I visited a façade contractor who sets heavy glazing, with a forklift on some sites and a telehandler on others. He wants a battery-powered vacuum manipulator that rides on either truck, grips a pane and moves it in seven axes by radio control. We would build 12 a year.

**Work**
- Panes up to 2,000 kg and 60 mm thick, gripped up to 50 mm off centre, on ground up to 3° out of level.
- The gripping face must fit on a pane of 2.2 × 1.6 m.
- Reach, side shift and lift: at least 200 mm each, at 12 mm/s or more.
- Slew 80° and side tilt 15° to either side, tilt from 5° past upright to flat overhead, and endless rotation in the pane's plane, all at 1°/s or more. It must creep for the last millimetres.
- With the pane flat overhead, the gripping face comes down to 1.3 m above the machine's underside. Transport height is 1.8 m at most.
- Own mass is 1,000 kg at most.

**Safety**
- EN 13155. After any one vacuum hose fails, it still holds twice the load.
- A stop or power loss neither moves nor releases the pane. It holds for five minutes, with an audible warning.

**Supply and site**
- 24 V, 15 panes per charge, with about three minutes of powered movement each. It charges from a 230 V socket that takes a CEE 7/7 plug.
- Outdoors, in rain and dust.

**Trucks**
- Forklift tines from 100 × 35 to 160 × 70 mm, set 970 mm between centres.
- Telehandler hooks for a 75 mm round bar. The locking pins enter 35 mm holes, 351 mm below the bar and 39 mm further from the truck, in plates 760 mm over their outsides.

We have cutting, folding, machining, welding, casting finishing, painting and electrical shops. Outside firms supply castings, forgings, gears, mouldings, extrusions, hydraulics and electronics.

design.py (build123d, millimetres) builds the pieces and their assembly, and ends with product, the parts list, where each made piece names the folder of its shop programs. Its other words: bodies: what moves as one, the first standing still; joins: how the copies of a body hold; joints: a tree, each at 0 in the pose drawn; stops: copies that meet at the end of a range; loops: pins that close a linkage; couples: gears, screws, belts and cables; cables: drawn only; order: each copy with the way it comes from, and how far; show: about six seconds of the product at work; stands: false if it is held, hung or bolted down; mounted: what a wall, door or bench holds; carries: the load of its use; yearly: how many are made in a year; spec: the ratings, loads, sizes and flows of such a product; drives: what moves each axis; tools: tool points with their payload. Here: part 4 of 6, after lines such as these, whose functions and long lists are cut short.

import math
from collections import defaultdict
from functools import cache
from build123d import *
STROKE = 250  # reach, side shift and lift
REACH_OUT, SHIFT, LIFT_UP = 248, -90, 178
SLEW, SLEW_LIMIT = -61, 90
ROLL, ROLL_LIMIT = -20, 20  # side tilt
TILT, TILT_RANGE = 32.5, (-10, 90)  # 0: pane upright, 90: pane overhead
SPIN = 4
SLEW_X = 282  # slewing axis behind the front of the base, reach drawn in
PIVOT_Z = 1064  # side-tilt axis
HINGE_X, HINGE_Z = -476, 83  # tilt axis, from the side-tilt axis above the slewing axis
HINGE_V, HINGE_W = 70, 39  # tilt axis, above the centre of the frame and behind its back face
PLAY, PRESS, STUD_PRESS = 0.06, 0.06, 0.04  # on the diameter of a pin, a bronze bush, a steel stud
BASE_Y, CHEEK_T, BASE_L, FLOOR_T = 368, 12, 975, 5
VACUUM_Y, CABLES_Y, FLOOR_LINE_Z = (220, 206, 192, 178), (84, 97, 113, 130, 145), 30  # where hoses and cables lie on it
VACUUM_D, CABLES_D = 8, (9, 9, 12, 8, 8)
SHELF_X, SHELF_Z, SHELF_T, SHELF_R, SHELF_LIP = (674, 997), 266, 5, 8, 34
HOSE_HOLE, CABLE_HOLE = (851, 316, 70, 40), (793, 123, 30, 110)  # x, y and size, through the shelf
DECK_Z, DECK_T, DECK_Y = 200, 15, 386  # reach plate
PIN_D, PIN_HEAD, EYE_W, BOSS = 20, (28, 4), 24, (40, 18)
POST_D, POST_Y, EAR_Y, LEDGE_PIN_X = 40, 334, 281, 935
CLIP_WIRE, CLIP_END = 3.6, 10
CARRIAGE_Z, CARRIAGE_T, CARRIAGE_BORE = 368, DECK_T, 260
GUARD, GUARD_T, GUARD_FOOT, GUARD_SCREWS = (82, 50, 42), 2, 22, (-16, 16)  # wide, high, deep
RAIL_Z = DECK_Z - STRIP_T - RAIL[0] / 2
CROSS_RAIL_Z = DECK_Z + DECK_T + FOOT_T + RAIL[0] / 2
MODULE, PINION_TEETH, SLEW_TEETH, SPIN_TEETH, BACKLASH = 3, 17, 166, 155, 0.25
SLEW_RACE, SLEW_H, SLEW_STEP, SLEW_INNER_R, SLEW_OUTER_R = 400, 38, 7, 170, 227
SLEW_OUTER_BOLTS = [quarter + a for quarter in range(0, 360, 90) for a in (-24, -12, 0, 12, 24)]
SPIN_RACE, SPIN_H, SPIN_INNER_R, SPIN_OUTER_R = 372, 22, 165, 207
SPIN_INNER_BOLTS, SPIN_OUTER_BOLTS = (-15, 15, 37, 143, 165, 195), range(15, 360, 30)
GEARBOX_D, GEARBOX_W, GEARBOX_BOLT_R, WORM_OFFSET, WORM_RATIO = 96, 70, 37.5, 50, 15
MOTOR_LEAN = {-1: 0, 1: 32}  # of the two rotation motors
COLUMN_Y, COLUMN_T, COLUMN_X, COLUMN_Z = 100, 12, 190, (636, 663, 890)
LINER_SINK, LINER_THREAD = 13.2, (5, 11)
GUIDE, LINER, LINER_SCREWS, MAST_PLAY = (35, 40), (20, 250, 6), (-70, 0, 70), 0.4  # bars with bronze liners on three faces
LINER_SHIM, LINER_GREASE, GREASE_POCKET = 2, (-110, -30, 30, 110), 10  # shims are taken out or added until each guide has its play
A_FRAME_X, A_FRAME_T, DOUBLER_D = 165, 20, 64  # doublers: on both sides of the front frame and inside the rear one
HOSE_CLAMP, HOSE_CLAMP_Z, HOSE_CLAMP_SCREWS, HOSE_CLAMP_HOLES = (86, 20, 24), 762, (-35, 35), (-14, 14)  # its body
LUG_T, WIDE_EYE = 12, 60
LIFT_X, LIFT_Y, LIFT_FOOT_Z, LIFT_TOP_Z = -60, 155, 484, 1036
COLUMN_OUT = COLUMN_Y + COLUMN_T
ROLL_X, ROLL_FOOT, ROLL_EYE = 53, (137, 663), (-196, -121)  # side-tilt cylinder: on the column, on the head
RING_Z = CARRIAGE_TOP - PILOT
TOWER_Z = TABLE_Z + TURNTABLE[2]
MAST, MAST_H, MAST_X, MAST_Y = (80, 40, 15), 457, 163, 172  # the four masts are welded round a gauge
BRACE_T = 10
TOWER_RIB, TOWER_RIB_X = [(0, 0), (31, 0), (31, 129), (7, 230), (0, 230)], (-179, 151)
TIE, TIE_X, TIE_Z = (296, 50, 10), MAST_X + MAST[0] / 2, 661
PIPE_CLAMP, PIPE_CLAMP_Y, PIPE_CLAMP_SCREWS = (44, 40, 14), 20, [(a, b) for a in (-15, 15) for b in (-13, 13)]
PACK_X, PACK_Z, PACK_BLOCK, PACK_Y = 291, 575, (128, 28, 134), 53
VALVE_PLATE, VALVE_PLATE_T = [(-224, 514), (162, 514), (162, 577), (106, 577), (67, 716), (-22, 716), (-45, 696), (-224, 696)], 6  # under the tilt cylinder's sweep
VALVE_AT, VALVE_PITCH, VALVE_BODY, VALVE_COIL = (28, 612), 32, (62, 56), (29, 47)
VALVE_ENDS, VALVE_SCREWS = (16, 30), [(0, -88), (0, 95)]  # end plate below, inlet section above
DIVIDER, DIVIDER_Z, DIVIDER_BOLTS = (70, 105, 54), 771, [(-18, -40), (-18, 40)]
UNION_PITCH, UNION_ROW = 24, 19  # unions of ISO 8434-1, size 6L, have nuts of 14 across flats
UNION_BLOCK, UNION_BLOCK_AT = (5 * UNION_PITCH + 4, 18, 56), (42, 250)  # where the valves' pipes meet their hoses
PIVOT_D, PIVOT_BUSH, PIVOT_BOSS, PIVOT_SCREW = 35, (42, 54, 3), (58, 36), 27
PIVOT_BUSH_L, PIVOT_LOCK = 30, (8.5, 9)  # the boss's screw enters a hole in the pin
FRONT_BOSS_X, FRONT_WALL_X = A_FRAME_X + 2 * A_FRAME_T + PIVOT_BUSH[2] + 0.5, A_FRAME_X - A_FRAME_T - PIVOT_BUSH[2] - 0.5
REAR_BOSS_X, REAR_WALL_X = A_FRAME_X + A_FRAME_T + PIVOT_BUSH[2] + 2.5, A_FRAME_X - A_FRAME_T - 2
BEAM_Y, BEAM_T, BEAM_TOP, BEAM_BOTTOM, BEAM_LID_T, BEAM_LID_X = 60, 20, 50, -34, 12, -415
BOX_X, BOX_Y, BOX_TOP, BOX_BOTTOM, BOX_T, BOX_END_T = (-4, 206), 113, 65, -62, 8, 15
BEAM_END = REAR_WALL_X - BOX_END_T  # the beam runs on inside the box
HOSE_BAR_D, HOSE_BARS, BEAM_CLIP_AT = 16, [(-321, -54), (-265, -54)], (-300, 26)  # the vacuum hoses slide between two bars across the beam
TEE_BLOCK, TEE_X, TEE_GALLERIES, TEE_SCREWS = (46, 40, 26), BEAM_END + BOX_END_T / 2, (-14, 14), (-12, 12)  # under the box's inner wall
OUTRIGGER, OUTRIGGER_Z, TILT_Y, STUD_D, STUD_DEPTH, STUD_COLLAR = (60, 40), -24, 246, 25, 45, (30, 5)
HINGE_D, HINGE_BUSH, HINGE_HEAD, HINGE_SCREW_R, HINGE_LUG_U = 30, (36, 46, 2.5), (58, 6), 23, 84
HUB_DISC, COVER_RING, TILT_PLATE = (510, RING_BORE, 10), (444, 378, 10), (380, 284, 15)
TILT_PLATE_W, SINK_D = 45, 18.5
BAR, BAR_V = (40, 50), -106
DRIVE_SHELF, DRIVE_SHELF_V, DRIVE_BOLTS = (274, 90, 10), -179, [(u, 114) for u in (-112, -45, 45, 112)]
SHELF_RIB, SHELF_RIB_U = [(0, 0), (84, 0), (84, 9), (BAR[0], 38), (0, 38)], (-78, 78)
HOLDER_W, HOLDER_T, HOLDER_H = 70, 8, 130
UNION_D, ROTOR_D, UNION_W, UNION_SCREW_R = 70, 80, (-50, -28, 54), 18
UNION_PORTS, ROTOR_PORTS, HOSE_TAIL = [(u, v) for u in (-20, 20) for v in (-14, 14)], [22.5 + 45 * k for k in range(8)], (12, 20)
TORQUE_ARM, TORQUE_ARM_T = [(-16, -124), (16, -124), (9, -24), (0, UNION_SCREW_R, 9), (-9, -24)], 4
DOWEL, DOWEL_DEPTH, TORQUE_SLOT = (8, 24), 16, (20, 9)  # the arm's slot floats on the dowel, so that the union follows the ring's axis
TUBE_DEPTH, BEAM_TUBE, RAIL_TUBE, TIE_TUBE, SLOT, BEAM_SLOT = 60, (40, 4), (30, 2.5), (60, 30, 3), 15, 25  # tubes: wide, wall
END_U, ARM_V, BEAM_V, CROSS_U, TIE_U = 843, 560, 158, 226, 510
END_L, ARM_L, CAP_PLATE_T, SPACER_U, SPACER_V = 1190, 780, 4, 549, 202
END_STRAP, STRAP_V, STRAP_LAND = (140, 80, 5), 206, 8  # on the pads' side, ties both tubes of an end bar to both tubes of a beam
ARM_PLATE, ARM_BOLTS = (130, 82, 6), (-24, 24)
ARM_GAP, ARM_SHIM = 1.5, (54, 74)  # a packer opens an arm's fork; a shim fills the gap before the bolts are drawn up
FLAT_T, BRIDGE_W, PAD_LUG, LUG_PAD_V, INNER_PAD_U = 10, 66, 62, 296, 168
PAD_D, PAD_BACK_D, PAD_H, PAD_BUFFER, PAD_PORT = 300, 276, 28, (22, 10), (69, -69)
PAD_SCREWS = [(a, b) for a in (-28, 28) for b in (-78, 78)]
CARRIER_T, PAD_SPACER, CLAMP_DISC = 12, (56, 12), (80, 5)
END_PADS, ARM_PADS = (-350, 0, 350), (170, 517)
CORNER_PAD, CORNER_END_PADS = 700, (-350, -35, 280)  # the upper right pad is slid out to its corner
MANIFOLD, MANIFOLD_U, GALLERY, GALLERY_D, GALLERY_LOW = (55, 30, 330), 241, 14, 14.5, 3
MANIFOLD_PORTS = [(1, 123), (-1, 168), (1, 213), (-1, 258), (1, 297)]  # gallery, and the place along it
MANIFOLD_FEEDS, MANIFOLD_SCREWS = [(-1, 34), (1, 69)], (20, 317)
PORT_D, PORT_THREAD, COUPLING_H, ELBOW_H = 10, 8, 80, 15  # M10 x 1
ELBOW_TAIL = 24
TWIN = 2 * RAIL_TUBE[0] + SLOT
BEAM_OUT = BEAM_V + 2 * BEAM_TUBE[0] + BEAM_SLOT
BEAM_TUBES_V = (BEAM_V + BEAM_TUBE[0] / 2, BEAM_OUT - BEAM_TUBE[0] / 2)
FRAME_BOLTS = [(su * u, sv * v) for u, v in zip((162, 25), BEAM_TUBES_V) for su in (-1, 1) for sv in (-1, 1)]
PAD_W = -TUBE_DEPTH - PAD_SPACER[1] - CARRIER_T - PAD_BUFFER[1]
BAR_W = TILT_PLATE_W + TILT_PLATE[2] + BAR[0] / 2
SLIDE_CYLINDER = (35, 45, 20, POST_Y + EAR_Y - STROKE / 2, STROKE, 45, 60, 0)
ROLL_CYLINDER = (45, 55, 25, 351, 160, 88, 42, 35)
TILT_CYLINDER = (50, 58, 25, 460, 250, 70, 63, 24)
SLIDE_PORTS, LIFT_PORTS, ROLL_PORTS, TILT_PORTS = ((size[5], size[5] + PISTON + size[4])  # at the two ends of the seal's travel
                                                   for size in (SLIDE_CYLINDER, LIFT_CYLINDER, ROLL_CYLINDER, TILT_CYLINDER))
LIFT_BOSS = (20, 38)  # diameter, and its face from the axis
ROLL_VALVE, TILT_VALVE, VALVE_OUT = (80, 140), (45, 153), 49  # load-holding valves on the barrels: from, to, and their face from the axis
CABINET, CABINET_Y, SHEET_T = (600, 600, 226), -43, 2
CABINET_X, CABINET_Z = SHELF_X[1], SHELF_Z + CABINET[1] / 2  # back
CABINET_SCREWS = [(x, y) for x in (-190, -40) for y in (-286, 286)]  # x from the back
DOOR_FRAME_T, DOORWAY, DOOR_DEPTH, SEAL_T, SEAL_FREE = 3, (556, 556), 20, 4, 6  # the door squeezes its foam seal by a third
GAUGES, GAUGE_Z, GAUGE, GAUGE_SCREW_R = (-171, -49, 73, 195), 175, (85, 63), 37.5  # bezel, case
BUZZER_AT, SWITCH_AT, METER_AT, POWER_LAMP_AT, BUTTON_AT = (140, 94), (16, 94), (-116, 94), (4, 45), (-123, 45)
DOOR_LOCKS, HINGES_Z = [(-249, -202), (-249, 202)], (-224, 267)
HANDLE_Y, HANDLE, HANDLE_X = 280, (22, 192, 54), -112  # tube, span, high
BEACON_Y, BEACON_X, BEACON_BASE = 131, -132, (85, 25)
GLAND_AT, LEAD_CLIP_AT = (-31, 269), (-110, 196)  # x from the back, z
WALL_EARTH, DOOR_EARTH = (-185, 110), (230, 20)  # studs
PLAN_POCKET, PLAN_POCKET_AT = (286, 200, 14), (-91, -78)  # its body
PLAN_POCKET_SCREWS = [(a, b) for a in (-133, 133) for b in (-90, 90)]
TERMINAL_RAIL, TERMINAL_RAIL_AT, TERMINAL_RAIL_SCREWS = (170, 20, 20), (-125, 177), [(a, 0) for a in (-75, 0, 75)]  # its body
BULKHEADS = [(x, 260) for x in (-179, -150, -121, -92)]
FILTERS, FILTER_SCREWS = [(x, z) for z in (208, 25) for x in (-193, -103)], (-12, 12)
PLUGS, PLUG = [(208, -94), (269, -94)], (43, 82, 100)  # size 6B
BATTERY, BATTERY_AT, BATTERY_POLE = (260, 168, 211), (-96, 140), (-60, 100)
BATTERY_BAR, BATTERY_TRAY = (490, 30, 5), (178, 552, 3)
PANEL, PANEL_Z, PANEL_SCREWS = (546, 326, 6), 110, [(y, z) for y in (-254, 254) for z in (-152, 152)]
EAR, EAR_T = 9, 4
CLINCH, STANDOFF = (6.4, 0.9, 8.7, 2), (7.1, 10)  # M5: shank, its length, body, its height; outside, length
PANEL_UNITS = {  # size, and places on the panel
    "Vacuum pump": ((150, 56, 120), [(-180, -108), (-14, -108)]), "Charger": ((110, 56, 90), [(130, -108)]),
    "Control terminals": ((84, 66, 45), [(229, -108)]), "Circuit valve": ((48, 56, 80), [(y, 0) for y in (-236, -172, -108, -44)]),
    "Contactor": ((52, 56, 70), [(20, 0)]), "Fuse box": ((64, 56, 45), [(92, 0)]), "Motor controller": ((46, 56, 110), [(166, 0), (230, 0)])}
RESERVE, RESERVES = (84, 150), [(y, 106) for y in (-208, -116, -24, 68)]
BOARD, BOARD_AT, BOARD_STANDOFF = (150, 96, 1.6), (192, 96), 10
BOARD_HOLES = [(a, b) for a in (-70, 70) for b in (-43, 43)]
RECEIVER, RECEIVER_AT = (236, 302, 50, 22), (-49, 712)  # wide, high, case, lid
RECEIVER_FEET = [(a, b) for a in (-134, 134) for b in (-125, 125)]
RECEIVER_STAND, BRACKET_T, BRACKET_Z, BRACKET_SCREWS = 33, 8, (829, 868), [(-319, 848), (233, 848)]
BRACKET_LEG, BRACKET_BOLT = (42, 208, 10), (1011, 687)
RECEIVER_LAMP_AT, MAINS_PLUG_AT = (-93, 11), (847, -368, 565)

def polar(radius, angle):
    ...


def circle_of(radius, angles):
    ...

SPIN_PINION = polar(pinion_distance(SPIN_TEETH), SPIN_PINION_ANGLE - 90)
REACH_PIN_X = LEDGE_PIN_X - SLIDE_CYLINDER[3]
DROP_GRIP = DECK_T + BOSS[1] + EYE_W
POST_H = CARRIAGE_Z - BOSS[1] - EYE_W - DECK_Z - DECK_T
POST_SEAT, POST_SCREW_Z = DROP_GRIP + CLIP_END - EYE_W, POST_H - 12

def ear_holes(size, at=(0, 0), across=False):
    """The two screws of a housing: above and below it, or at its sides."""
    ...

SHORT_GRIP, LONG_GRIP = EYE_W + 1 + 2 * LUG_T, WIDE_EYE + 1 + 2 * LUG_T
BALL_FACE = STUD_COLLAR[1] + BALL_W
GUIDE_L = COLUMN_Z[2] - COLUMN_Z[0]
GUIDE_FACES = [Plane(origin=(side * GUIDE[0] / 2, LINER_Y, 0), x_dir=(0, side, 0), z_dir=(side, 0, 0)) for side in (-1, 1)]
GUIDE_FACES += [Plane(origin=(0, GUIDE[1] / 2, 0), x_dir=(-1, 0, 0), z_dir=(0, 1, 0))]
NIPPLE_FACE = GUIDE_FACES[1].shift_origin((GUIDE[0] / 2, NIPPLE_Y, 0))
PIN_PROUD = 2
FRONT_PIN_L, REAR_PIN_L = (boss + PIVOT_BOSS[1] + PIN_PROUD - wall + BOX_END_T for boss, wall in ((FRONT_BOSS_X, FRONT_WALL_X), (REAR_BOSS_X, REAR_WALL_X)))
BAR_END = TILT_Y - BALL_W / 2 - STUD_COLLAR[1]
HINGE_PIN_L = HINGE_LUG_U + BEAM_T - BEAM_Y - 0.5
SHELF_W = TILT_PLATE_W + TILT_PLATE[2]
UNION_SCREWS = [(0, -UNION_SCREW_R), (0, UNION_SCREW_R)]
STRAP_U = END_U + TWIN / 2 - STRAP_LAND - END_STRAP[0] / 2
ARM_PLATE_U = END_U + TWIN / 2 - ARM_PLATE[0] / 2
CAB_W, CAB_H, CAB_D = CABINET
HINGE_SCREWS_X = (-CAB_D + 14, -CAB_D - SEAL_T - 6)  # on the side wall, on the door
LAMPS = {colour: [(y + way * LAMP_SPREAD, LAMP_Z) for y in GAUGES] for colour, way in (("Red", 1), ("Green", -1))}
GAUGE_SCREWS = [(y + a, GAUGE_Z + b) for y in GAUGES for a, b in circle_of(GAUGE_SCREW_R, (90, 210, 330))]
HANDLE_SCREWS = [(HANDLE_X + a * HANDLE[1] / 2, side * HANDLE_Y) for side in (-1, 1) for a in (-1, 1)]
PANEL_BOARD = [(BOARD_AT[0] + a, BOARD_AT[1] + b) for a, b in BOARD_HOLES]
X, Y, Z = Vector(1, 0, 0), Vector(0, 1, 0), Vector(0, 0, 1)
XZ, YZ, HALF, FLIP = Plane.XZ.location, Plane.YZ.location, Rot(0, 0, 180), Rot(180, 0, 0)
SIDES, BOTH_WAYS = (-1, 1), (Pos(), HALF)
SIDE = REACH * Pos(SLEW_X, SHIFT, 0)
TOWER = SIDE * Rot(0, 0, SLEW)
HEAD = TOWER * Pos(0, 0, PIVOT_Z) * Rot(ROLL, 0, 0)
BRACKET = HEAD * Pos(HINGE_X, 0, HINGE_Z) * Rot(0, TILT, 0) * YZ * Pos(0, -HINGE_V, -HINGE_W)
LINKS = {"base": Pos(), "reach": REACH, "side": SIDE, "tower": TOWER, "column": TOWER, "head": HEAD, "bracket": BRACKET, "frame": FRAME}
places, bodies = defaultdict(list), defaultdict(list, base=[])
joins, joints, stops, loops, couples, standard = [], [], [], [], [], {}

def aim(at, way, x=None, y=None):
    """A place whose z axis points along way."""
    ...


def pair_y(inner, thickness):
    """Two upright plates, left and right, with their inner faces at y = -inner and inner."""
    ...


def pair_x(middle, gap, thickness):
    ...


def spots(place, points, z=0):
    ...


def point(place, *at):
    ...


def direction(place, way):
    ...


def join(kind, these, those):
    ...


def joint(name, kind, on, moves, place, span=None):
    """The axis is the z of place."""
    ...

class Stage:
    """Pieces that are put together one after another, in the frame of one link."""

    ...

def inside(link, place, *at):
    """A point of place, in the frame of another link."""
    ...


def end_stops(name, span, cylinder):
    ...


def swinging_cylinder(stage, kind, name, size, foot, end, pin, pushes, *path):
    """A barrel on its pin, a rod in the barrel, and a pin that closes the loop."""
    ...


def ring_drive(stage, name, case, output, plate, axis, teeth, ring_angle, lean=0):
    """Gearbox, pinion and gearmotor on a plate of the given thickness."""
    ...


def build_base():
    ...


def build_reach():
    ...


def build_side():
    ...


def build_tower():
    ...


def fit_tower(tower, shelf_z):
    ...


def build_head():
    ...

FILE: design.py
def build_column(head):
    column = Stage("column", "column")
    frames, hubs = [], []
    for piece, at, faces in zip(("Front A-frame", "Rear A-frame"), pair_x(0, 2 * A_FRAME_X, A_FRAME_T), (SIDES, SIDES[:1])):
        frames += column.put(piece, at, Y)
        hubs += column.put("Doubler", [at * Pos(0, PIVOT_Z, way * A_FRAME_T) for way in faces], Z, weld=frames[-1:])
    sides = column.put("Column left", pair_y(COLUMN_Y, COLUMN_T)[0], -Y, weld=frames)
    sides += column.put("Column right", pair_y(COLUMN_Y, COLUMN_T)[1], Y, weld=frames)
    for side, turn in zip(sides, BOTH_WAYS[::-1]):
        column.put("Lift lug", [Pos(LIFT_X, 0) * turn * at for at in pair_x(0, WIDE_EYE + 1, LUG_T)], direction(turn, Y), weld=[side])
    column.put("Roll foot lug", pair_x(ROLL_X, WIDE_EYE + 1, LUG_T), Y, weld=sides[1:])
    bars = [aim((end * MAST_X, side * (COLUMN_OUT + GUIDE[1] / 2), COLUMN_Z[0] + GUIDE_L / 2), Z * end * side, X * end) for side in SIDES for end in SIDES]
    column.put("Guide bar", bars, Z, weld=sides)
    seats = ((-A_FRAME_X - 2 * A_FRAME_T, X), (A_FRAME_T - A_FRAME_X, -X), (A_FRAME_X + A_FRAME_T, -X))
    bushes = column.put("Pivot bush", [aim((x, 0, PIVOT_Z), way) for x, way in seats], travel=-PIVOT_BUSH_L, press=hubs)
    join("press", bushes, [frames[0], *frames])
    clamp = aim((A_FRAME_X, 0, HOSE_CLAMP_Z), -X, y=Z)
    column.put("Hose clamp", clamp, path=[-X * 30, -Z * 200])
    column.fasten("Screw", 6, 40, spots(clamp * FLIP, [(y, 0) for y in HOSE_CLAMP_SCREWS], A_FRAME_T))
    foot, end = Vector(ROLL_X, *ROLL_FOOT), inside("column", HEAD, ROLL_X, *ROLL_EYE)
    swinging_cylinder(column, "Roll", "side tilt", ROLL_CYLINDER, foot, end, -X, "head", (end - foot).normalized() * 100, Z * 500)
    column.clevis_pin("Long pin", aim((ROLL_X - LONG_GRIP / 2, *ROLL_FOOT), X), LONG_GRIP)
    shims = [bar * face.location for bar in bars for face in GUIDE_FACES]
    liners = [shim * Pos(0, 0, LINER_SHIM) for shim in shims]
    column.put("Liner shim", shims, Z)
    column.put("Guide liner", liners, Z)
    column.put("Grease nipple", [at for bar in bars for at in spots(bar * NIPPLE_FACE.location, [(0, z) for z in LINER_GREASE])], travel=8)
    heads = LINER[2] - LINER_SINK / 2 + 1.12 * 5
    column.fasten("Sunk screw", 5, 16, [screw for liner in liners for screw in spots(liner, [(0, z) for z in LINER_SCREWS], heads)])
    column.take(head)
    top = on_link("head", column)
    for piece, boss, length in zip(("Front pivot pin", "Pivot pin"), PIVOT_BOSSES, (FRONT_PIN_L, REAR_PIN_L)):
        top.put(piece, boss * Pos(0, 0, PIVOT_BOSS[1] + PIN_PROUD - length), travel=length)
        top.fasten("Screw", 8, 20, [boss * aim((PIVOT_BOSS[0] / 2, 0, PIVOT_SCREW), X, Y)])
    top.put("Grease nipple", [aim((x, 0, 0), X) for x in (BOX_END_T - FRONT_WALL_X, BEAM_END + REAR_PIN_L)], travel=8)
    tees = Pos(TEE_X, 0, BOX_BOTTOM) * FLIP
    top.put("Tee block", tees, travel=10, then=lambda at: [-Y * 300])
    top.fasten("Screw", 6, 40, spots(tees, [(0, y) for y in TEE_SCREWS], TEE_BLOCK[2]), then=lambda at: [-Y * 300])
    top.clevis_pin("Short pin", aim((ROLL_X + SHORT_GRIP / 2, *ROLL_EYE), -X), SHORT_GRIP)
    return column


def build_bracket():
    bracket = Stage("bracket", "tilt bracket")
    across = lambda u, v=0, w=0: aim((u, v, w), -X, Z)
    plate = bracket.put("Tilt plate", Pos(0, 0, TILT_PLATE_W))
    lugs = bracket.put("Hinge lug", [across(-HINGE_LUG_U), across(HINGE_LUG_U + BEAM_T)], Z, weld=plate)
    bar = bracket.put("Cross bar", aim((0, BAR_V, BAR_W), X, -Z), Z, weld=plate)
    shelf = bracket.put("Drive shelf", Pos(0, DRIVE_SHELF_V + DRIVE_SHELF[2]) * XZ, Z, weld=plate)
    join("weld", bracket.put("Shelf rib", [across(u + BOX_T / 2, DRIVE_SHELF_V + DRIVE_SHELF[2], SHELF_W) for u in SHELF_RIB_U], Z, weld=shelf), bar)
    bracket.put("Hinge bush", [aim((side * HINGE_LUG_U, HINGE_V, HINGE_W), X * side) for side in SIDES], travel=-20, press=lugs)
    bracket.put("Eye stud", BAR_STUDS, travel=40, press=bar)
    bracket.put("Dowel", aim((0, BAR_V, SHELF_W + DOWEL_DEPTH), -Z), travel=60, press=bar)

    ring = Stage("frame", "rotation ring")
    ring.unit([("Rotation ring inner", Rot(0, 0, -SPIN), "bracket"), ("Rotation ring outer", Pos())])
    ring.put("Cover ring", Pos(0, 0, HUB_DISC[2] + SPIN_H), travel=30)
    ring.put("Hub disc", Pos(0, 0, HUB_DISC[2]) * FLIP, travel=30)
    ring.fasten("Sunk screw", 8, 40, spots(FLIP, circle_of(SPIN_OUTER_R, SPIN_OUTER_BOLTS)))
    bracket.take(ring, -Z, 60)
    bracket.fasten("Bolt", 12, 40, spots(Pos(), circle_of(SPIN_INNER_R, SPIN_INNER_BOLTS), SHELF_W))

    holder = Stage("bracket", "rotation drive")
    wall = holder.put("Holder plate", Pos(0, 0, HOLDER_W - HOLDER_T))
    top = holder.put("Holder flange", Pos(0, DRIVE_SHELF_V) * XZ, Z, weld=wall)
    join("weld", holder.put("Holder rib", across(BOX_T / 2, DRIVE_SHELF_V - DRIVE_SHELF[2], HOLDER_W), Z, weld=wall), top)
    for name, side in zip(("left", "right"), SIDES):
        centre = (side * SPIN_PINION[0], SPIN_PINION[1], HOLDER_W + GEARBOX_W / 2)
        ring_drive(holder, f"{name} rotation", aim(centre, Z * side, X * side), aim(centre, -Z, X), HOLDER_T, "rotation", SPIN_TEETH, SPIN, MOTOR_LEAN[side])
        u, v, face = centre[0], centre[1] - GUARD[0] / 2, HOLDER_W - HOLDER_T
        holder.put("Pinion guard", aim((u, v, face - GUARD[1] / 2), Y, y=-Z), -Z, 60)
        holder.fasten("Screw", 5, 10, [aim((u + a, v - GUARD_FOOT + 8, face - GUARD_T), -Z) for a in GUARD_SCREWS], lock=True)
    bracket.take(holder, -Y, 120)
    bracket.fasten("Bolt", 10, 20, [aim((u, DRIVE_SHELF_V + DRIVE_SHELF[2], w), Y) for u, w in DRIVE_BOLTS])
    return bracket


def build_union():
    """It is screwed to the frame's bridge, and its torque arm slips over the dowel as the frame goes on."""
    union = Stage("bracket", "rotary union")
    union.unit([("Union housing", Pos()), ("Union rotor", Rot(0, 0, SPIN), "frame")])
    union.put("Torque arm", Pos(0, 0, UNION_W[2]), travel=60)
    union.fasten("Screw", 6, 16, spots(Pos(), UNION_SCREWS, UNION_W[2] + TORQUE_ARM_T), lock=True)
    return union


def outward(at):
    return [Vector(at.X, at.Y).normalized() * 300]


def fit_pads(stage, where, seat, length, then=None, kind="Bolt"):
    """where: (u, v, turn); seat: the w of the face under the bolt."""
    for u, v, turn in where:
        at = Pos(u, v) * Rot(0, 0, turn)
        pad = Stage("frame", f"pad {len(places['Suction pad']) + 1}", at * Pos(0, 0, PAD_W))
        pad.put("Suction pad", Pos())
        pad.put("Hose elbow", Pos(*PAD_PORT) * Rot(0, 0, pad_hose(u, v)[-1] - turn), travel=10)
        pad.put("Pad carrier", Pos(0, 0, PAD_BUFFER[1]), travel=30)
        pad.fasten("Button screw", 10, 25, spots(Pos(), PAD_SCREWS, PAD_BUFFER[1] + CARRIER_T))
        stage.put("Pad spacer", at * Pos(0, 0, -TUBE_DEPTH - PAD_SPACER[1]), travel=-60)
        stage.take(pad, -Z, 60)
    centres = [at[:2] for at in where]
    if seat > 0:
        stage.put("Clamp disc", spots(Pos(), centres), travel=20, then=then)
    stage.fasten(kind, 12, length, spots(Pos(), centres, seat), washer=seat < 0, then=then)


def build_frame():
    frame, middle = Stage("frame", "frame"), -TUBE_DEPTH / 2
    along_u, along_v = lambda u, v: aim((u, v, middle), X, y=Z), lambda u, v=0, w=middle: aim((u, v, w), Y, y=Z)
    twin = [way * (TWIN - RAIL_TUBE[0]) / 2 for way in SIDES]
    inner = frame.put("Inner beam", along_u(0, BEAM_TUBES_V[0]))
    crosses = frame.put("Cross tube", [along_v(side * CROSS_U) for side in SIDES], Z, weld=inner)
    ties = frame.put("Tie tube", [along_v(side * TIE_U, 0, TIE_TUBE[1] / 2 - TUBE_DEPTH) for side in SIDES], Z, weld=inner)
    inner += frame.put("Inner beam", HALF * along_u(0, BEAM_TUBES_V[0]), Z, weld=crosses + ties)
    frame.put("Bridge", Pos(0, 0, -TUBE_DEPTH), weld=crosses)
    for turn, beam in zip(BOTH_WAYS, inner):
        spacers = frame.put("Beam spacer", [turn * aim((side * SPACER_U, sum(BEAM_TUBES_V) / 2, middle), X * side, Z) for side in SIDES], Z, weld=[beam])
        outer = frame.put("Outer beam", turn * along_u(0, BEAM_TUBES_V[1]), Z, weld=spacers)
        frame.put("Pad lug", turn * Pos(0, BEAM_OUT, -TUBE_DEPTH), weld=outer)
    beams = inner + ["Outer beam-1", "Outer beam-2"]
    for beam, v in zip(beams, (side * v for v in BEAM_TUBES_V for side in SIDES[::-1])):
        frame.put("Hub sleeve", spots(Pos(), [at for at in FRAME_BOLTS if at[1] == v], -TUBE_DEPTH), travel=60, weld=[beam])
    frame.put("Tie sleeve", [Pos(side * TIE_U, 0, -TUBE_DEPTH) for side in SIDES], travel=60, weld=ties)
    for turn, twin_beams in zip(BOTH_WAYS, ((beams[1::2], beams[::2]), (beams[::2], beams[1::2]))):
        tubes = frame.put("End tube", turn * along_v(END_U + twin[0]), Z, weld=beams)
        spacers = frame.put("Tube spacer", [turn * along_u(END_U - SLOT / 2, side * SPACER_V) for side in SIDES], Z, weld=tubes)
        tubes += frame.put("End tube", turn * along_v(END_U + twin[1]), Z, weld=spacers)
        for side, beam in zip(SIDES, twin_beams):
            frame.put("End cap", turn * aim((END_U, side * END_L / 2, middle), Y * side, y=Z), weld=tubes)
            frame.put("End strap", turn * Pos(STRAP_U, side * STRAP_V, -TUBE_DEPTH) * FLIP, travel=60, weld=tubes + beam)
    for su, sv in QUARTERS:
        at = manifold_place(su, sv)
        frame.put("Manifold", at, Y * sv, 60)
        top, length = at * aim((0, MANIFOLD[1] / 2, 0), Y, -X), MANIFOLD[2]
        frame.fasten("Screw", 4, 35, spots(top, [(0, z) for z in MANIFOLD_SCREWS]))
        frame.put("Gallery plug", [at * Pos(row * GALLERY, -GALLERY_LOW) * end for end in (Pos(0, 0, length), FLIP) for row in SIDES], travel=14)
        for row, z in MANIFOLD_PORTS:
            frame.put(f"{CIRCUITS[su, sv][row > 0]} coupling", top * Pos(-row * GALLERY, z), travel=10)
        frame.put("Hose elbow", [top * Pos(-row * GALLERY, z) * Rot(0, 0, -90) for row, z in MANIFOLD_FEEDS], travel=10)
    frame.take(build_union(), Z, 100)
    frame.fasten("Screw", 6, 20, spots(FLIP, UNION_SCREWS, TUBE_DEPTH))
    fit_pads(frame, INNER_PADS, FLAT_T - TUBE_DEPTH, 40)
    return frame


def fit_arms(frame):
    near, middle = END_U - TWIN / 2, -TUBE_DEPTH / 2
    for su, sv in QUARTERS:
        arm = Stage("frame", f"arm {len(places['Arm plate']) // 2 + 1}", Pos(0, sv * ARM_V) * BOTH_WAYS[su < 0])
        caps = arm.put("End cap", aim((near, 0, middle), -X, y=Z))
        tubes = arm.put("Arm tube", [aim((near - CAP_PLATE_T - ARM_L / 2, way * (TWIN - RAIL_TUBE[0]) / 2, middle), X, y=Z) for way in SIDES], -X, weld=caps)
        arm.put("End cap", aim((near - CAP_PLATE_T - ARM_L, 0, middle), -X, y=Z), weld=tubes)
        packer = arm.put("Arm packer", Pos(near - 0.5 - ARM_SHIM[0] / 2, 0), weld=tubes)
        arm.put("Arm plate", Pos(ARM_PLATE_U, 0, ARM_GAP), weld=packer)
        arm.put("Arm plate", Pos(ARM_PLATE_U, 0, -TUBE_DEPTH) * FLIP, weld=tubes)
        frame.take(arm, Y * sv, 130)
        frame.put("Arm shim", Pos(su * END_U, sv * ARM_V), X * su, 100)
        bolts = [(su * END_U, sv * ARM_V + v) for v in ARM_BOLTS]
        frame.fasten("Bolt", 12, 90, spots(Pos(), bolts, ARM_GAP + ARM_PLATE[2]), washer=True)
        frame.put("Nut M12", [Pos(u, v, -TUBE_DEPTH - ARM_PLATE[2]) * FLIP for u, v in bolts], travel=25)


def pad_hose(u, v):
    """The row of the hose table that feeds the pad nearest to (u, v), turned into its quarter."""
    rows = [(su, sv, row) for su, sv in QUARTERS for row in (HOSES_B if su == sv else HOSES_A)]
    su, sv, (_, port, apex, corners, tail) = min(rows, key=lambda r: math.dist((r[0] * r[2][0][0], r[1] * r[2][0][1]), (u, v)))
    x, y = polar(1, tail)
    return su, sv, port, sv * apex, [(su * a, sv * b, w) for a, b, w in corners], math.degrees(math.atan2(sv * y, su * x))


def manifold_place(su, sv):
    return aim((su * MANIFOLD_U, sv * (BEAM_OUT + MANIFOLD[1] / 2), -TUBE_DEPTH / 2), X * su, y=Y * sv)


def cabinet_face(x, way):
    """Maps (y, z) on the cabinet to places on an upright face at x."""
    return lambda *points: [aim((x, CABINET_Y + y, CABINET_Z + z), way, y=Z) for y, z in points]


def cabinet_wall(side, *points):
    return [aim((CABINET_X + x, CABINET_Y + side * CAB_W / 2, CABINET_Z + z), Y * side, y=Z) for x, z in points]


def by_the_door(at):
    return [Vector(CABINET_X - CAB_D / 2, CABINET_Y, CABINET_Z - 90) - at, -X * 200]


def build_panel():
    panel, face = Stage("base", "mounting panel"), cabinet_face(PANEL_X, -X)
    on_panel = lambda points: face(*((y, z + PANEL_Z) for y, z in points))
    panel.put("Mounting panel", Pos(PANEL_X, CABINET_Y, CABINET_Z + PANEL_Z) * YZ)
    panel.put("Board spacer", on_panel(PANEL_BOARD), travel=10)
    board = on_panel([BOARD_AT])[0] * Pos(0, 0, BOARD_STANDOFF)
    panel.put("Vacuum board", board, travel=30)
    panel.fasten("Screw", 3, 8, spots(board, BOARD_HOLES, BOARD[2]))
    for piece, (size, where) in PANEL_UNITS.items():
        for at in on_panel(where):
            panel.housing(piece, at, size, 10)
    panel.put("Reserve tank", on_panel(RESERVES), travel=15)
    panel.put("Thin nut M8", [at * FLIP * Pos(0, 0, PANEL[2]) for at in on_panel(RESERVES)], travel=10)
    return panel


def build_door():
    door, face = Stage("base", "door"), cabinet_face(DOOR_X, -X)
    sheet = door.put("Door", Pos(DOOR_X, CABINET_Y, CABINET_Z) * YZ)
    door.clinch_nuts(cabinet_wall(1, *((HINGE_SCREWS_X[1], z) for z in HINGES_Z)), sheet, X)
    pocket = Pos(DOOR_X + SHEET_T, CABINET_Y + PLAN_POCKET_AT[0], CABINET_Z + PLAN_POCKET_AT[1]) * YZ
    door.put("Plan pocket", pocket, travel=40)
    door.fasten("Button screw", 3, 8, spots(pocket * FLIP, PLAN_POCKET_SCREWS, SHEET_T), lock=True)
    for at in face(*((y, GAUGE_Z) for y in GAUGES)):
        door.unit([("Gauge", at), ("Gauge dial", at * Pos(0, 0, 2))], -X, 45)
    door.fasten("Screw", 3, 8, [at * Pos(0, 0, 2) for at in face(*GAUGE_SCREWS)])
    door.put("Nut M3", [at * FLIP * Pos(0, 0, SHEET_T) for at in face(*GAUGE_SCREWS)], travel=40)
    door.earth(face(DOOR_EARTH)[0], sheet)
    door.panel_devices("Red lamp", face(*LAMPS["Red"]), "small")
    door.panel_devices("Green lamp", face(*LAMPS["Green"], POWER_LAMP_AT), "small")
    door.panel_devices("Button", face(BUTTON_AT), "small")
    door.panel_devices("Buzzer", face(BUZZER_AT), "large")
    door.panel_devices("Main switch", face(SWITCH_AT), "large", ("Switch knob", 10))
    door.panel_devices("Battery meter", face(METER_AT), "large")
    return door


def build_cabinet():
    cabinet, roof = Stage("base", "cabinet"), Pos(CABINET_X, CABINET_Y, SHELF_Z + CAB_H)
    shell = cabinet.put("Cabinet shell", aim((CABINET_X, CABINET_Y, CABINET_Z), -X, y=Z))
    back, clip = cabinet_face(CABINET_X, X), cabinet_wall(-1, (LEAD_CLIP_AT[0] - 14, LEAD_CLIP_AT[1]))[0]
    studs = [(y, z + PANEL_Z) for y, z in PANEL_SCREWS]
    cabinet.put("Standoff", [at * FLIP for at in back(*studs)], travel=-20, press=shell)
    nuts = back(*((y - CABINET_Y, z - CABINET_Z) for y, z in BRACKET_SCREWS), *(hole for at in PLUGS for hole in ear_holes(PLUG, at)))
    cabinet.clinch_nuts(nuts + [clip] + cabinet_wall(1, *((HINGE_SCREWS_X[0], z) for z in HINGES_Z)), shell, -X)
    lids = cabinet.put("Cabinet roof", roof * Pos(0, 0, -SHEET_T), weld=shell) + cabinet.put("Cabinet floor", Pos(CABINET_X, CABINET_Y, SHELF_Z), -Z, weld=shell)
    cabinet.put("Battery tray", Pos(CABINET_X + BATTERY_AT[0], CABINET_Y, SHELF_Z + SHEET_T), -X, weld=lids[1:])
    frame = cabinet.put("Door frame", Pos(CABINET_X - CAB_D, CABINET_Y, CABINET_Z) * YZ, -X, weld=shell + lids)
    cabinet.put("Door seal", Pos(CABINET_X - CAB_D - SEAL_FREE, CABINET_Y, CABINET_Z) * YZ, -X, glue=frame)
    cabinet.put("Handle", spots(roof, [(HANDLE_X, side * HANDLE_Y) for side in SIDES]), travel=60)
    cabinet.fasten("Bolt", 8, 16, spots(roof * FLIP, HANDLE_SCREWS, SHEET_T), lock=True, then=by_the_door)
    cabinet.panel_devices("Beacon base", spots(roof, [(BEACON_X, side * BEACON_Y) for side in SIDES]), "large", ("Beacon lens", BEACON_BASE[1]), then=by_the_door)
    cabinet.panel_devices("Bulkhead union", cabinet_wall(1, *BULKHEADS), "small", then=by_the_door)
    for at in cabinet_wall(1, *FILTERS):
        cabinet.put("Vacuum filter", at, travel=60)
        cabinet.fasten("Screw", 5, 12, spots(at * FLIP, [(a, 0) for a in FILTER_SCREWS], SHEET_T), lock=True, then=by_the_door)
    gland, rail = cabinet_wall(-1, GLAND_AT, TERMINAL_RAIL_AT)
    cabinet.put("Terminal rail", rail * FLIP * Pos(0, 0, SHEET_T), travel=40, then=by_the_door)
    cabinet.fasten("Button screw", 5, 8, spots(rail, TERMINAL_RAIL_SCREWS), lock=True)
    cabinet.earth(cabinet_wall(-1, WALL_EARTH)[0], shell, by_the_door)
    cabinet.put("Cable gland", gland, travel=12)
    cabinet.put("Gland nut", gland * FLIP * Pos(0, 0, SHEET_T), travel=10, then=by_the_door)
    cabinet.put("Lead clip", clip, travel=20)
    cabinet.fasten("Screw", 5, 8, [clip * Pos(0, 0, 2)])
    for at in back(*PLUGS):
        cabinet.housing("Industrial plug", at, PLUG, 10)
    cabinet.take(build_panel(), path=[-Z * 120, -X * 360])
    cabinet.fasten("Screw", 5, 12, cabinet_face(PANEL_X, -X)(*studs))
    return cabinet


def fit_cabinet(base):
    floor, bar = Pos(CABINET_X, CABINET_Y, SHELF_Z + SHEET_T), SHELF_Z + SHEET_T + BATTERY[2]
    base.put("Hose grommet", Pos(*HOSE_HOLE[:2], SHELF_Z - SHELF_T), travel=30)
    base.take(build_cabinet(), Z, 520)
    base.fasten("Screw", 5, 8, spots(floor, CABINET_SCREWS), lock=True, then=by_the_door)
    base.put("Cable grommet", Pos(*CABLE_HOLE[:2], SHELF_Z - SHELF_T), path=[Z * 40, -X * 200])
    for side in SIDES:
        base.put("Battery", floor * Pos(BATTERY_AT[0], side * BATTERY_AT[1]), path=[Z * 5, -X * 20, Z * 17, Y * (45 if side < 0 else -5), -X * 280])
    middle = Pos(CABINET_X + BATTERY_AT[0], CABINET_Y, bar)
    base.put("Rod M8x240", middle * Pos(0, 0, 14), path=[Z * 40, -X * 200])
    base.put("Nut M8", Pos(CABINET_X + BATTERY_AT[0], CABINET_Y, SHELF_Z - SHELF_T) * FLIP, path=[-Z * 30, -X * 300])
    base.put("Battery bar", middle * Rot(0, 0, 90), path=[Z * 15, -X * 200])
    base.put("Nut M8", middle * Pos(0, 0, BATTERY_BAR[2]), path=[Z * 10, -X * 200])
    base.take(build_door(), -X, 60)
    base.put("Door lock", cabinet_face(DOOR_X, -X)(*DOOR_LOCKS), travel=32)
    hinges = cabinet_wall(1, *((sum(HINGE_SCREWS_X) / 2, z) for z in HINGES_Z))
    base.put("Door hinge", hinges, travel=20)
    base.fasten("Screw", 5, 8, [screw for at in hinges for screw in spots(at, [(x - sum(HINGE_SCREWS_X) / 2, 0) for x in HINGE_SCREWS_X], EAR_T)],
                then=lambda at: [Y * 10, -X * 200])

    bracket, outside, back = Stage("base", "receiver bracket"), BASE_Y + CHEEK_T, Pos(CABINET_X + BRACKET_T, 0) * YZ
    plate = bracket.put("Receiver bracket", Pos(CABINET_X, 0) * YZ)
    legs = [aim((BRACKET_BOLT[0], side * outside, BRACKET_BOLT[1]), Y * side, y=Z) for side in SIDES]
    bracket.put("Bracket leg", legs, weld=plate)
    receiver = back * Pos(*RECEIVER_AT)
    lid = receiver * Pos(0, 0, RECEIVER_STAND + RECEIVER[2])
    bracket.unit([("Receiver case", receiver), ("Receiver lid", lid), ("Receiver lamp", lid * Pos(*RECEIVER_LAMP_AT, RECEIVER[3]))], X, 50)
    bracket.fasten("Screw", 6, 40, spots(receiver, RECEIVER_FEET, RECEIVER_STAND))
    base.take(bracket, Z, 360)
    base.fasten("Bolt", 10, 20, [at * Pos(0, 0, BRACKET_LEG[2]) for at in legs])
    base.fasten("Screw", 5, 12, spots(back, BRACKET_SCREWS))
    base.put("Mains plug", Pos(MAINS_PLUG_AT), -Y, 60, body="mains plug")
    joint("plug on its lead", "hinge", "base", "mains plug", Pos(MAINS_PLUG_AT) * Pos(0, 0, 66))
    joints[-1]["slack"] = True  # the plug hangs free on its lead


def on_link(body, stage):
    """Goes on with the steps of stage, in the frame of another link."""
    other = Stage(body)
    other.steps = stage.steps
    return other

def build():
    """From the base out to the pads."""
    base = build_base()
    reach, side, tower, column, head, frame = (on_link(link, base) for link in ("reach", "side", "tower", "column", "head", "frame"))
    eye_z = DECK_Z - BOSS[1] - EYE_W / 2
    ram = swinging_cylinder(base, "Slide", "reach", SLIDE_CYLINDER, (LEDGE_PIN_X, 0, eye_z), (REACH_PIN_X - REACH_OUT, 0, eye_z), Z, "reach", -X * 1000)
    end_stops("reach", RANGES["reach"], ram)
    base.drop_pin(LEDGE_BOSS, 0, lambda at: [Y * 50, -X * 1000])
    fit_cabinet(base)
    base.take(build_reach(), -X, 700)
    reach.drop_pin(DECK_BOSS, 90)

    eye_z = CARRIAGE_Z - BOSS[1] - EYE_W / 2
    ram = swinging_cylinder(reach, "Slide", "side shift", SLIDE_CYLINDER, (SLEW_X, POST_Y, eye_z), (SLEW_X, SHIFT - EAR_Y, eye_z), -Z, "side", Z * 80)
    end_stops("side shift", RANGES["side shift"], ram)
    reach.put("Drop pin", POST * Pos(0, 0, POST_H + EYE_W + 0.5) * FLIP, travel=-DROP_GRIP - CLIP_END - 1)
    reach.fasten("Set screw", 6, 10, [POST * aim(((PIN_D - PLAY) / 2 + 10, 0, POST_SCREW_Z), X)])
    base.take(build_side(), -Y, 730)
    side.drop_pin(EAR_BOSS, 0)

    weldment, shelf_z = build_tower()
    tower.take(weldment, Z, 50)
    tower.fasten("Bolt", 12, 50, spots(Pos(), circle_of(SLEW_OUTER_R, SLEW_OUTER_BOLTS), TOWER_Z), washer=True,
                 then=lambda at: [Y * 100] if at.Y > MAST_Y else [-X * 110, Z * 450] if at.X > MAST_X else [Z * 450])
    fit_tower(tower, shelf_z)

    for way in SIDES:
        foot, end = Vector(LIFT_X, way * LIFT_Y, LIFT_FOOT_Z), Vector(LIFT_X, way * LIFT_Y, LIFT_TOP_Z)
        end_stops("lift", RANGES["lift"], tower.cylinder("Lift", foot, end, -X, "tower", "column", [Z * 630]))
        tower.clevis_pin("Short pin", aim(foot + X * SHORT_GRIP / 2, -X), SHORT_GRIP, lambda at: [-Y * at.Y, -X * 400])
        tower.put("Pipe elbow", [aim(foot + Vector(LIFT_BOSS[1], 0, z), X, -Z) for z in LIFT_PORTS], travel=10, then=lambda at: [-Y * at.Y, Z * 500])
    tower.take(build_column(build_head()), Z, 440)
    for way in SIDES:
        column.clevis_pin("Long pin", aim((LIFT_X - LONG_GRIP / 2, way * LIFT_Y, LIFT_TOP_Z), X), LONG_GRIP)

    forward = Vector(direction(HEAD.inverse() * BRACKET, -Z))
    through_the_ring = lambda at: [forward * 200]
    head.take(build_bracket(), forward, 300)
    for way, name, head_stud, bar_stud in zip(SIDES, ("left", "right"), HEAD_STUDS, BAR_STUDS):
        pin = aim((HINGE_X, way * BEAM_Y, HINGE_Z), Y * way, X)
        head.put("Shim ring", pin * Pos(0, 0, BEAM_T), forward, 200)
        head.put("Hinge pin", pin, travel=-HINGE_PIN_L - 2, then=through_the_ring)
        head.put("Grease nipple", pin * FLIP * Pos(0, 0, HINGE_HEAD[1]), travel=8, then=through_the_ring)
        head.fasten("Screw", 6, 16, spots(pin * FLIP, [(a, 0) for a in (-HINGE_SCREW_R, HINGE_SCREW_R)], HINGE_HEAD[1]), then=through_the_ring)
        swinging_cylinder(head, "Tilt", f"{name} tilt", TILT_CYLINDER, (ROLL_X, way * TILT_Y, OUTRIGGER_Z), inside("head", BRACKET, way * TILT_Y, BAR_V, BAR_W),
                          Y * way, "bracket", Y * way * 40)
        head.end_washer(head_stud * Pos(0, 0, BALL_FACE))
        on_link("bracket", base).end_washer(bar_stud * Pos(0, 0, BALL_FACE))

    frame.take(build_frame(), -Z, 100)
    frame.fasten("Bolt", 10, 70, spots(FLIP, FRAME_BOLTS, TUBE_DEPTH))
    fit_pads(frame, LUG_PADS, FLAT_T - TUBE_DEPTH, 40, outward)
    fit_arms(frame)
    fit_pads(frame, TIE_PADS, TIE_TUBE[1] - TUBE_DEPTH, 60, kind="Screw")  # socket heads, so that no shorter ring bolt is taken for them
    fit_pads(frame, RAIL_PADS, CLAMP_DISC[1], 90, lambda at: [Z * 5, *outward(at)])
    return base.steps


VALVE_Y = MAST_Y + BRACE_T + TOWER_RIB[1][0] + VALVE_PLATE_T
PANEL_X, DOOR_X = CABINET_X - STANDOFF[1] - PANEL[2], CABINET_X - CAB_D - SEAL_T - DOOR_DEPTH
LEDGE_BOSS, DECK_BOSS = (Pos(x, 0, DECK_Z - BOSS[1]) * Rot(0, 0, turn) for x, turn in ((LEDGE_PIN_X, 90), (REACH_PIN_X, 180)))
EAR_BOSS = Pos(0, -EAR_Y, CARRIAGE_Z - BOSS[1]) * Rot(0, 0, -90)
POST = Pos(SLEW_X, POST_Y, DECK_Z + DECK_T) * HALF
PIVOT_BOSSES = [aim((end * x, 0, 0), X * end, Z * end) for end, x in zip(SIDES, (FRONT_BOSS_X, REAR_BOSS_X))]
BEAM_CLIP = aim((BEAM_CLIP_AT[0], -BEAM_Y, BEAM_CLIP_AT[1]), Y, -Z)
HEAD_STUDS = [aim((ROLL_X, side * BAR_END, OUTRIGGER_Z), Y * side) for side in SIDES]
BAR_STUDS = [aim((side * BAR_END, BAR_V, BAR_W), X * side) for side in SIDES]
QUARTERS = [(-1, 1), (1, 1), (-1, -1), (1, -1)]
CIRCUITS = dict(zip(QUARTERS, [("Black", "Blue"), ("Yellow", "Red"), ("Red", "Yellow"), ("Blue", "Black")]))  # on two ports, on three
INNER_PADS = [(side * INNER_PAD_U, 0, 90 - 90 * side) for side in SIDES]
LUG_PADS = [(0, side * LUG_PAD_V, 90 * side) for side in SIDES]
TIE_PADS = [(side * TIE_U, 0, 90 * side) for side in SIDES]
RAIL_PADS = [(su * (CORNER_PAD if su > 0 and sv > 0 and u == ARM_PADS[1] else u), sv * ARM_V, 90 - 90 * sv) for su, sv in QUARTERS for u in ARM_PADS]
RAIL_PADS += [(-END_U, v, 90) for v in END_PADS] + [(END_U, v, -90) for v in CORNER_END_PADS]
ALL_PADS = INNER_PADS + LUG_PADS + TIE_PADS + RAIL_PADS
# The five hoses of a manifold, as for the upper right quarter: pad, coupling, height of the first bend, further corners, and the angle of the pad's elbow.
HOSE_W = PAD_W + ELBOW_H
HOSES_A = [((ARM_PADS[1], ARM_V), 2, 398, [], -90), ((ARM_PADS[0], ARM_V), 0, 482, [(213, 470, 22), (100, 370, -58)], -90),
           ((END_U, END_PADS[2]), 4, 493, [(660, 493, -12)], 180), ((END_U, 0), 3, 504, [(627, 504, 56), (762, 380, 45), (660, 325, HOSE_W)], 180),
           ((INNER_PAD_U, 0), 1, 460, [(320, 460, HOSE_W)], 0)]
HOSES_B = [((ARM_PADS[1], ARM_V), 2, 448, [(594, 448, 22)], -90), ((ARM_PADS[0], ARM_V), 1, 491, [], 0),
           ((END_U, END_PADS[2]), 4, 504, [(717, 504, 45), (660, 325, HOSE_W)], 180), ((TIE_U, 0), 3, 470, [(644, 437, HOSE_W)], 0),
           ((0, LUG_PAD_V), 0, 470, [(224, 460, -35)], 0)]
RANGES = {"reach": (-REACH_OUT, STROKE - REACH_OUT), "side shift": (-STROKE / 2 - SHIFT, STROKE / 2 - SHIFT), "slew": (-SLEW_LIMIT - SLEW, SLEW_LIMIT - SLEW),
          "lift": (-LIFT_UP, STROKE - LIFT_UP), "side tilt": (-ROLL_LIMIT - ROLL, ROLL_LIMIT - ROLL),
          "tilt": (TILT_RANGE[0] - TILT, TILT_RANGE[1] - TILT), "rotation": None}
AXES = [("slide", aim((SLEW_X, 0, RAIL_Z), -X)), ("slide", SIDE * aim((0, 0, CROSS_RAIL_Z), Y)), ("hinge", SIDE * Pos(0, 0, RING_Z)),
        ("slide", TOWER * Pos(0, 0, COLUMN_Z[1])),
        ("hinge", HEAD * YZ), ("hinge", HEAD * aim((HINGE_X, 0, HINGE_Z), Y)), ("hinge", BRACKET)]
for (axis, travel), (kind, place), parent, child in zip(RANGES.items(), AXES, LINKS, list(LINKS)[1:]):
    joint(axis, kind, parent, child, place, travel)
order = build()


# ================================================================ cables, hoses and pipes

cables = []
BLACK, PIPE = "black rubber", "zinc steel"


def on(link, *corners):
    return [(link, LINKS[link] * Pos(corner)) for corner in corners]


def at_port(link, place, *corners):
    return [(link, LINKS[link] * place * Pos(corner)) for corner in corners]


def run(d, finish, *legs, radius=90):
    """A cable along a chain of corners, each rounded as widely as its neighbours allow."""
    links, corners = zip(*((link, at.position) for leg in legs for link, at in leg))
    spans = [b - a for a, b in zip(corners, corners[1:])]
    half = [0, *(math.tan(math.radians(a.get_angle(b)) / 2) for a, b in zip(spans, spans[1:])), 0]
    fits = [0.96 * span.length / max(a + b, 0.01) for span, a, b in zip(spans, half, half[1:])]
    through = [(links[0], corners[0], spans[0])]
    for k in range(1, len(spans)):
        back = half[k] * min(radius, fits[k - 1], fits[k])
        through += [(links[k], corners[k] - spans[k - 1].normalized() * back, spans[k - 1]), (links[k], corners[k] + spans[k].normalized() * back, spans[k])]
    through.append((links[-1], corners[-1], spans[-1]))
    cables.append({"d": d, "finish": finish, "through": [[link, point(Pos(at)), direction(Pos(), way)] for link, at, way in through]})


def unit_front(name, k=0, y=0, z=0):
    size, where = PANEL_UNITS[name]
    return Vector(PANEL_X - size[2], CABINET_Y + where[k][0] + y, CABINET_Z + PANEL_Z + where[k][1] + z)


LANE = CABINET_X - CAB_D + 28  # the free plane behind the door's devices


def patch(d, finish, a, b, lane=LANE):
    """From one terminal in the cabinet to another, by way of a plane in front of both."""
    run(d, finish, on("base", a, (lane, a.Y, a.Z), (lane, b.Y, b.Z), b), radius=4 * d)


UNDER_SHELF = SHELF_Z - 30


def through_base(y, x_up, y_up):
    """From behind the reach plate, through the floor clamp, with slack along the floor, and up; from the clamp on all lines share a braided sleeve"""
    return on("base", (920, y, UNDER_SHELF), (920, y, FLOOR_LINE_Z), (540, y, FLOOR_LINE_Z)) + on("side", (x_up + 100, y_up + 56, 42), (x_up, y_up, 78), (x_up, y_up, 380))


def up_the_column(x, y, window_y, window_z):
    return on("tower", (x, y, 450)) + on("column", (x - 45, y, 715), (-112, window_y, window_z), (-210, window_y, window_z))


def through_beam(u, v):
    """Up between the hose bars and over the front one, into a loop that the tilt draws out"""
    x, crest, sag = (HOSE_BARS[0][0] + HOSE_BARS[1][0] + v) / 2, v + 14, 2 * v - 58
    return on("head", (x, u, v - 2 * u - 160), (x, u, crest), (-362, u, crest), (-385, u, sag), (-440, u, sag))


def lay_vacuum():
    """Pump, check valve, reserve tank, suction valve, filter, rotary union, manifolds, pads; each gauge reads its circuit on the pads' side."""
    wall, over_valves, tail = CABINET_Y + CAB_W / 2, CABINET_Z + PANEL_Z + 46, UNION_W[2] + HOSE_TAIL[1]
    for k, shade in enumerate(("#b3261c plastic", "#2a6fb5 plastic", "#d8b21e plastic", BLACK)):
        (bulkhead_x, bulkhead_z), (filter_x, filter_z), (u, v), (tank_y, tank_z) = BULKHEADS[k], FILTERS[k], UNION_PORTS[k], RESERVES[k]
        x, z, tank = CABINET_X + filter_x, CABINET_Z + filter_z + 8, Vector(PANEL_X - RESERVE[1], CABINET_Y + tank_y, CABINET_Z + PANEL_Z + tank_z)
        union, side, outlet = Vector(CABINET_X + bulkhead_x, wall, CABINET_Z + bulkhead_z), SIDES[k % 2], unit_front("Circuit valve", k, 14, 18)
        patch(6, shade, unit_front("Vacuum pump", k // 2, -47, 14 * side), unit_front("Circuit valve", k, -14, -18), 835)
        patch(6, shade, unit_front("Circuit valve", k, -14, 18), tank, 808)
        patch(4, shade, unit_front("Circuit valve", k, 0, 18), Vector(DOOR_X + 40, CABINET_Y + GAUGES[k], CABINET_Z + GAUGE_Z), 812)
        run(6, shade, on("base", outlet, (872 - 9 * k, outlet.Y, outlet.Z), (872 - 9 * k, outlet.Y + 34, over_valves), (872 - 9 * k, 165, over_valves),
                         (union.X, 205, union.Z), union - Y * 14), radius=24)
        run(6, shade, on("base", union + Y * 24, union + Y * 82, (x - 12, wall + 82, z), (x - 12, wall + 58, z)))
        drop = (HOSE_HOLE[0] - 21 + 14 * k, HOSE_HOLE[1] + 8)
        run(VACUUM_D, shade, on("base", (x + 12, wall + 58, z), (x + 12, wall + 88, z), (x + 12, wall + 88, z - 66), (drop[0], wall + 88, 390), (*drop, 325),
                         (*drop, UNDER_SHELF)),
            through_base(VACUUM_Y[k], -56, 21 - 14 * k), up_the_column(-22, 18 - 12 * k, (-1 if k > 1 else 1) * (22 + 15 * (k % 2)), 887),
            through_beam(u, v), on("bracket", (u, v, tail + 25), (u, v, tail)))
    port_w = (UNION_W[0] + UNION_W[1]) / 2
    for su, sv in QUARTERS:
        top = manifold_place(su, sv) * Pos(0, MANIFOLD[1] / 2)
        for k, (row, z) in enumerate(MANIFOLD_FEEDS):
            angle, feed = ROTOR_PORTS[1 - k], (top * Pos(row * GALLERY, ELBOW_H, z - ELBOW_TAIL)).position
            ends = [(su * a, sv * b, port_w) for a, b in (polar(r, angle) for r in (ROTOR_D / 2 - 2 + HOSE_TAIL[1], 86))]
            run(8, BLACK, on("frame", *ends, (su * (70 + 14 * k), sv * 129, -75),
                             (su * (110 + 14 * k), sv * 240, -75), (su * (118 + 14 * k), sv * 308, -70), (su * 190, feed.Y, feed.Z), feed))
    for u, v, turn in ALL_PADS:
        su, sv, port, apex, corners, tail = pad_hose(u, v)
        row, z = MANIFOLD_PORTS[port]
        start = (manifold_place(su, sv) * Pos(row * GALLERY, MANIFOLD[1] / 2 + COUPLING_H, z)).position
        elbow = Pos(u, v, HOSE_W) * Rot(0, 0, turn) * Pos(*PAD_PORT) * Rot(0, 0, tail - turn)
        run(8, BLACK, on("frame", start, (start.X, apex, start.Z), *corners),
            at_port("frame", elbow, (ELBOW_TAIL + (50 if corners else 35), 0, 0), (ELBOW_TAIL, 0, 0)))


def lay_oil():
    """Pressure and return between pack and valve bank; from its sections, bottom to top: reach, side shift, side tilt, tilt, lift."""
    (bank_x, bank_z), face = VALVE_AT, VALVE_Y + VALVE_BODY[1]
    inlet_z, port_z = bank_z + 2.5 * VALVE_PITCH + VALVE_ENDS[1] / 2, PACK_Z + PACK_BLOCK[2] / 2 + 12
    for way in SIDES:
        x, along, y = PACK_X + 25 * way, TIE_X + 40 + 7 * way, VALVE_Y + 27 + 11 * way
        run(8, PIPE, on("tower", (x, PACK_Y, port_z), (x, PACK_Y, inlet_z - 24 + 10 * way), (along, PACK_Y + 34 + 10 * way, inlet_z), (along, y, inlet_z),
                        (bank_x + VALVE_BODY[0] / 2, y, inlet_z)), radius=28)
    section = lambda k, way: Vector(bank_x + 13 * way, face, bank_z + (k - 2) * VALVE_PITCH)
    pipe = lambda *corners: run(6, PIPE, on("tower", *corners), radius=20)

    def union(column, row, side):
        """A port of the union block: side 1 takes a pipe from the valves."""
        return Vector(UNION_BLOCK_AT[0] + (column - 2) * UNION_PITCH, UNION_BLOCK_AT[1] + side * UNION_BLOCK[1] / 2, TOWER_Z + UNION_ROW + row * UNION_PITCH)

    def to_union(k, way, column, row):
        start, end, y = section(k, way), union(column, row, 1), face + 27 + 8 * k
        across = [(end.X, y, start.Z - 8)] if end.X - start.X > 45 else []
        pipe(start, (start.X, y, start.Z), *across, (end.X, y, end.Z), end)

    # Lift: port A goes by the flow divider to both lower ports, port B by the union block's tee to both upper ones.
    x, lane, behind = LIFT_X + LIFT_BOSS[1] + ELBOW_H, MAST_Y + DIVIDER[2] / 2, TIE_X + TIE[2] + PIPE_CLAMP[2] / 2
    low, high = (LIFT_FOOT_Z + z - ELBOW_TAIL for z in LIFT_PORTS)
    stub, outlet, under = DIVIDER[1] / 2 + 22, MAST_X - DIVIDER[0] / 2 - 24, low - 23
    lower = lambda side: [(x, side * LIFT_Y, under), (x, side * LIFT_Y, low)]
    upper = lambda side, z: [(x, side * 180, z), (x, side * 180, high - 65), (x, side * LIFT_Y, high - 25), (x, side * LIFT_Y, high)]
    pipe(section(4, 1), section(4, 1) + Y * 34, (MAST_X + 11, face + 34, 666), (MAST_X + 11, lane, 666), (MAST_X + 11, lane, DIVIDER_Z - stub))
    pipe((outlet, lane, DIVIDER_Z - 21), (outlet - 22, lane, DIVIDER_Z - 21), (outlet - 22, lane, 690), (-28, lane, 640), (-28, lane, under), *lower(1))
    pipe((MAST_X + 11, lane, DIVIDER_Z + stub), (MAST_X + 11, lane, 868), (behind, 160, 868), (behind, 160, 725), (behind, PIPE_CLAMP_Y, 725),
         (behind, PIPE_CLAMP_Y, under), (95, -62, under), (x, -121, under), *lower(-1))
    to_union(4, -1, 0, 1)
    z = union(0, 0, -1).Z
    pipe(union(0, 1, -1), *upper(1, z + UNION_PITCH))
    pipe(union(0, 0, -1), (x, 123, z), (100, 62, z), (100, -62, z), (x, -123, z), *upper(-1, z))

    level = lambda k: TOWER_Z + 13 + 6.5 * k

    def inward(k, way):
        """Lays the pipe of one valve port, and gives the start of its hose, which goes in by the window of the rear brace."""
        column, row, x = 1 + 2 * (k % 2) + (way > 0), k < 2, 109 + 5 * way
        to_union(k, way, column, row)
        start = union(column, row, -1)
        return on("tower", start, start - Y * 20, (x, MAST_Y + BRACE_T + 12, level(k)), (x, 90, level(k)))

    for way, port in zip(SIDES, SLIDE_PORTS):
        x, y, eye_z = LEDGE_PIN_X - port, 28 + 11 * way, CARRIAGE_Z - BOSS[1] - EYE_W / 2
        run(6, BLACK, inward(0, way), on("tower", (11 * way, 50, level(0))), on("side", (-72, 8 * way, 392), (-72, 8 * way, 78), (45, 56 + 8 * way, 50)),
            on("base", (500, y, 50), (x, 0, 50), (x, 0, DECK_Z - BOSS[1] - EYE_W / 2 - 27)))
        run(6, BLACK, inward(1, way), on("tower", (50, 22 + 9 * way, level(1))), on("side", (62, 9 * way - 22, 386), (90, 9 * way - 22, 330)),
            on("reach", (SLEW_X + 78, POST_Y - port, eye_z), (SLEW_X + 45, POST_Y - port, eye_z + 23), (SLEW_X + 9, POST_Y - port, eye_z + 23)))
    barrel = TOWER.inverse() * places["Roll barrel"][0]
    for way in SIDES:
        port = sum(ROLL_VALVE) / 2 - 14 * way
        run(6, BLACK, inward(2, way), on("tower", (123, 34 + 11 * way, level(2))), on("column", (126, 44 + 11 * way, 660)),
            at_port("column", barrel, (0, -VALVE_OUT - 24, port), (0, -VALVE_OUT, port)))

    # Tilt: A and B each rise to their own tee under the head, and each tee feeds the same port of both cylinders' load-holding valves.
    tee_z, clamp_x = BOX_BOTTOM - TEE_BLOCK[2] / 2, A_FRAME_X - HOSE_CLAMP[2] / 2
    for k, (way, gallery, y) in enumerate(zip(SIDES, TEE_GALLERIES, HOSE_CLAMP_HOLES)):
        x = TEE_X + gallery
        run(6, BLACK, inward(3, way), on("tower", (112, y - 50, level(3))), on("column", (clamp_x, y, HOSE_CLAMP_Z - 70), (clamp_x, y, HOSE_CLAMP_Z + 50)),
            on("column", (x - 22, y, HOSE_CLAMP_Z + 90)), on("head", (x, 0, tee_z - 70), (x, 0, BOX_BOTTOM - TEE_BLOCK[2])), radius=40)
        for side, name, barrel in zip(SIDES, ("left", "right"), places["Tilt barrel"]):
            out, port, turn = 38 + 7 * k, side * way * 12, TILT_PORTS[1] + 10 * k
            along = [(-side * 26, out, 30), (-side * 26, out, TILT_VALVE[1] + 10), (-side * 10, out + 6, turn - 90), (-side * 24, out + 6, turn),
                     (side * 26, out + 6, turn), (side * 26, out + 6, turn - 60), (port, 40, TILT_VALVE[1] + 50), (port, 40, TILT_VALVE[1])]
            run(6, BLACK, on("head", (x, side * TEE_BLOCK[1] / 2, tee_z), (x, side * 60, tee_z), (104 + 7 * k, side * 110, tee_z),
                             (96 + 7 * k, side * (TILT_Y + 20), tee_z + 12)), [(f"{name} tilt barrel", barrel * Pos(corner)) for corner in along], radius=40)


def terminal(k):
    return unit_front("Control terminals", 0, 16 * (k % 5) - 32, 24 - 16 * (k // 5))
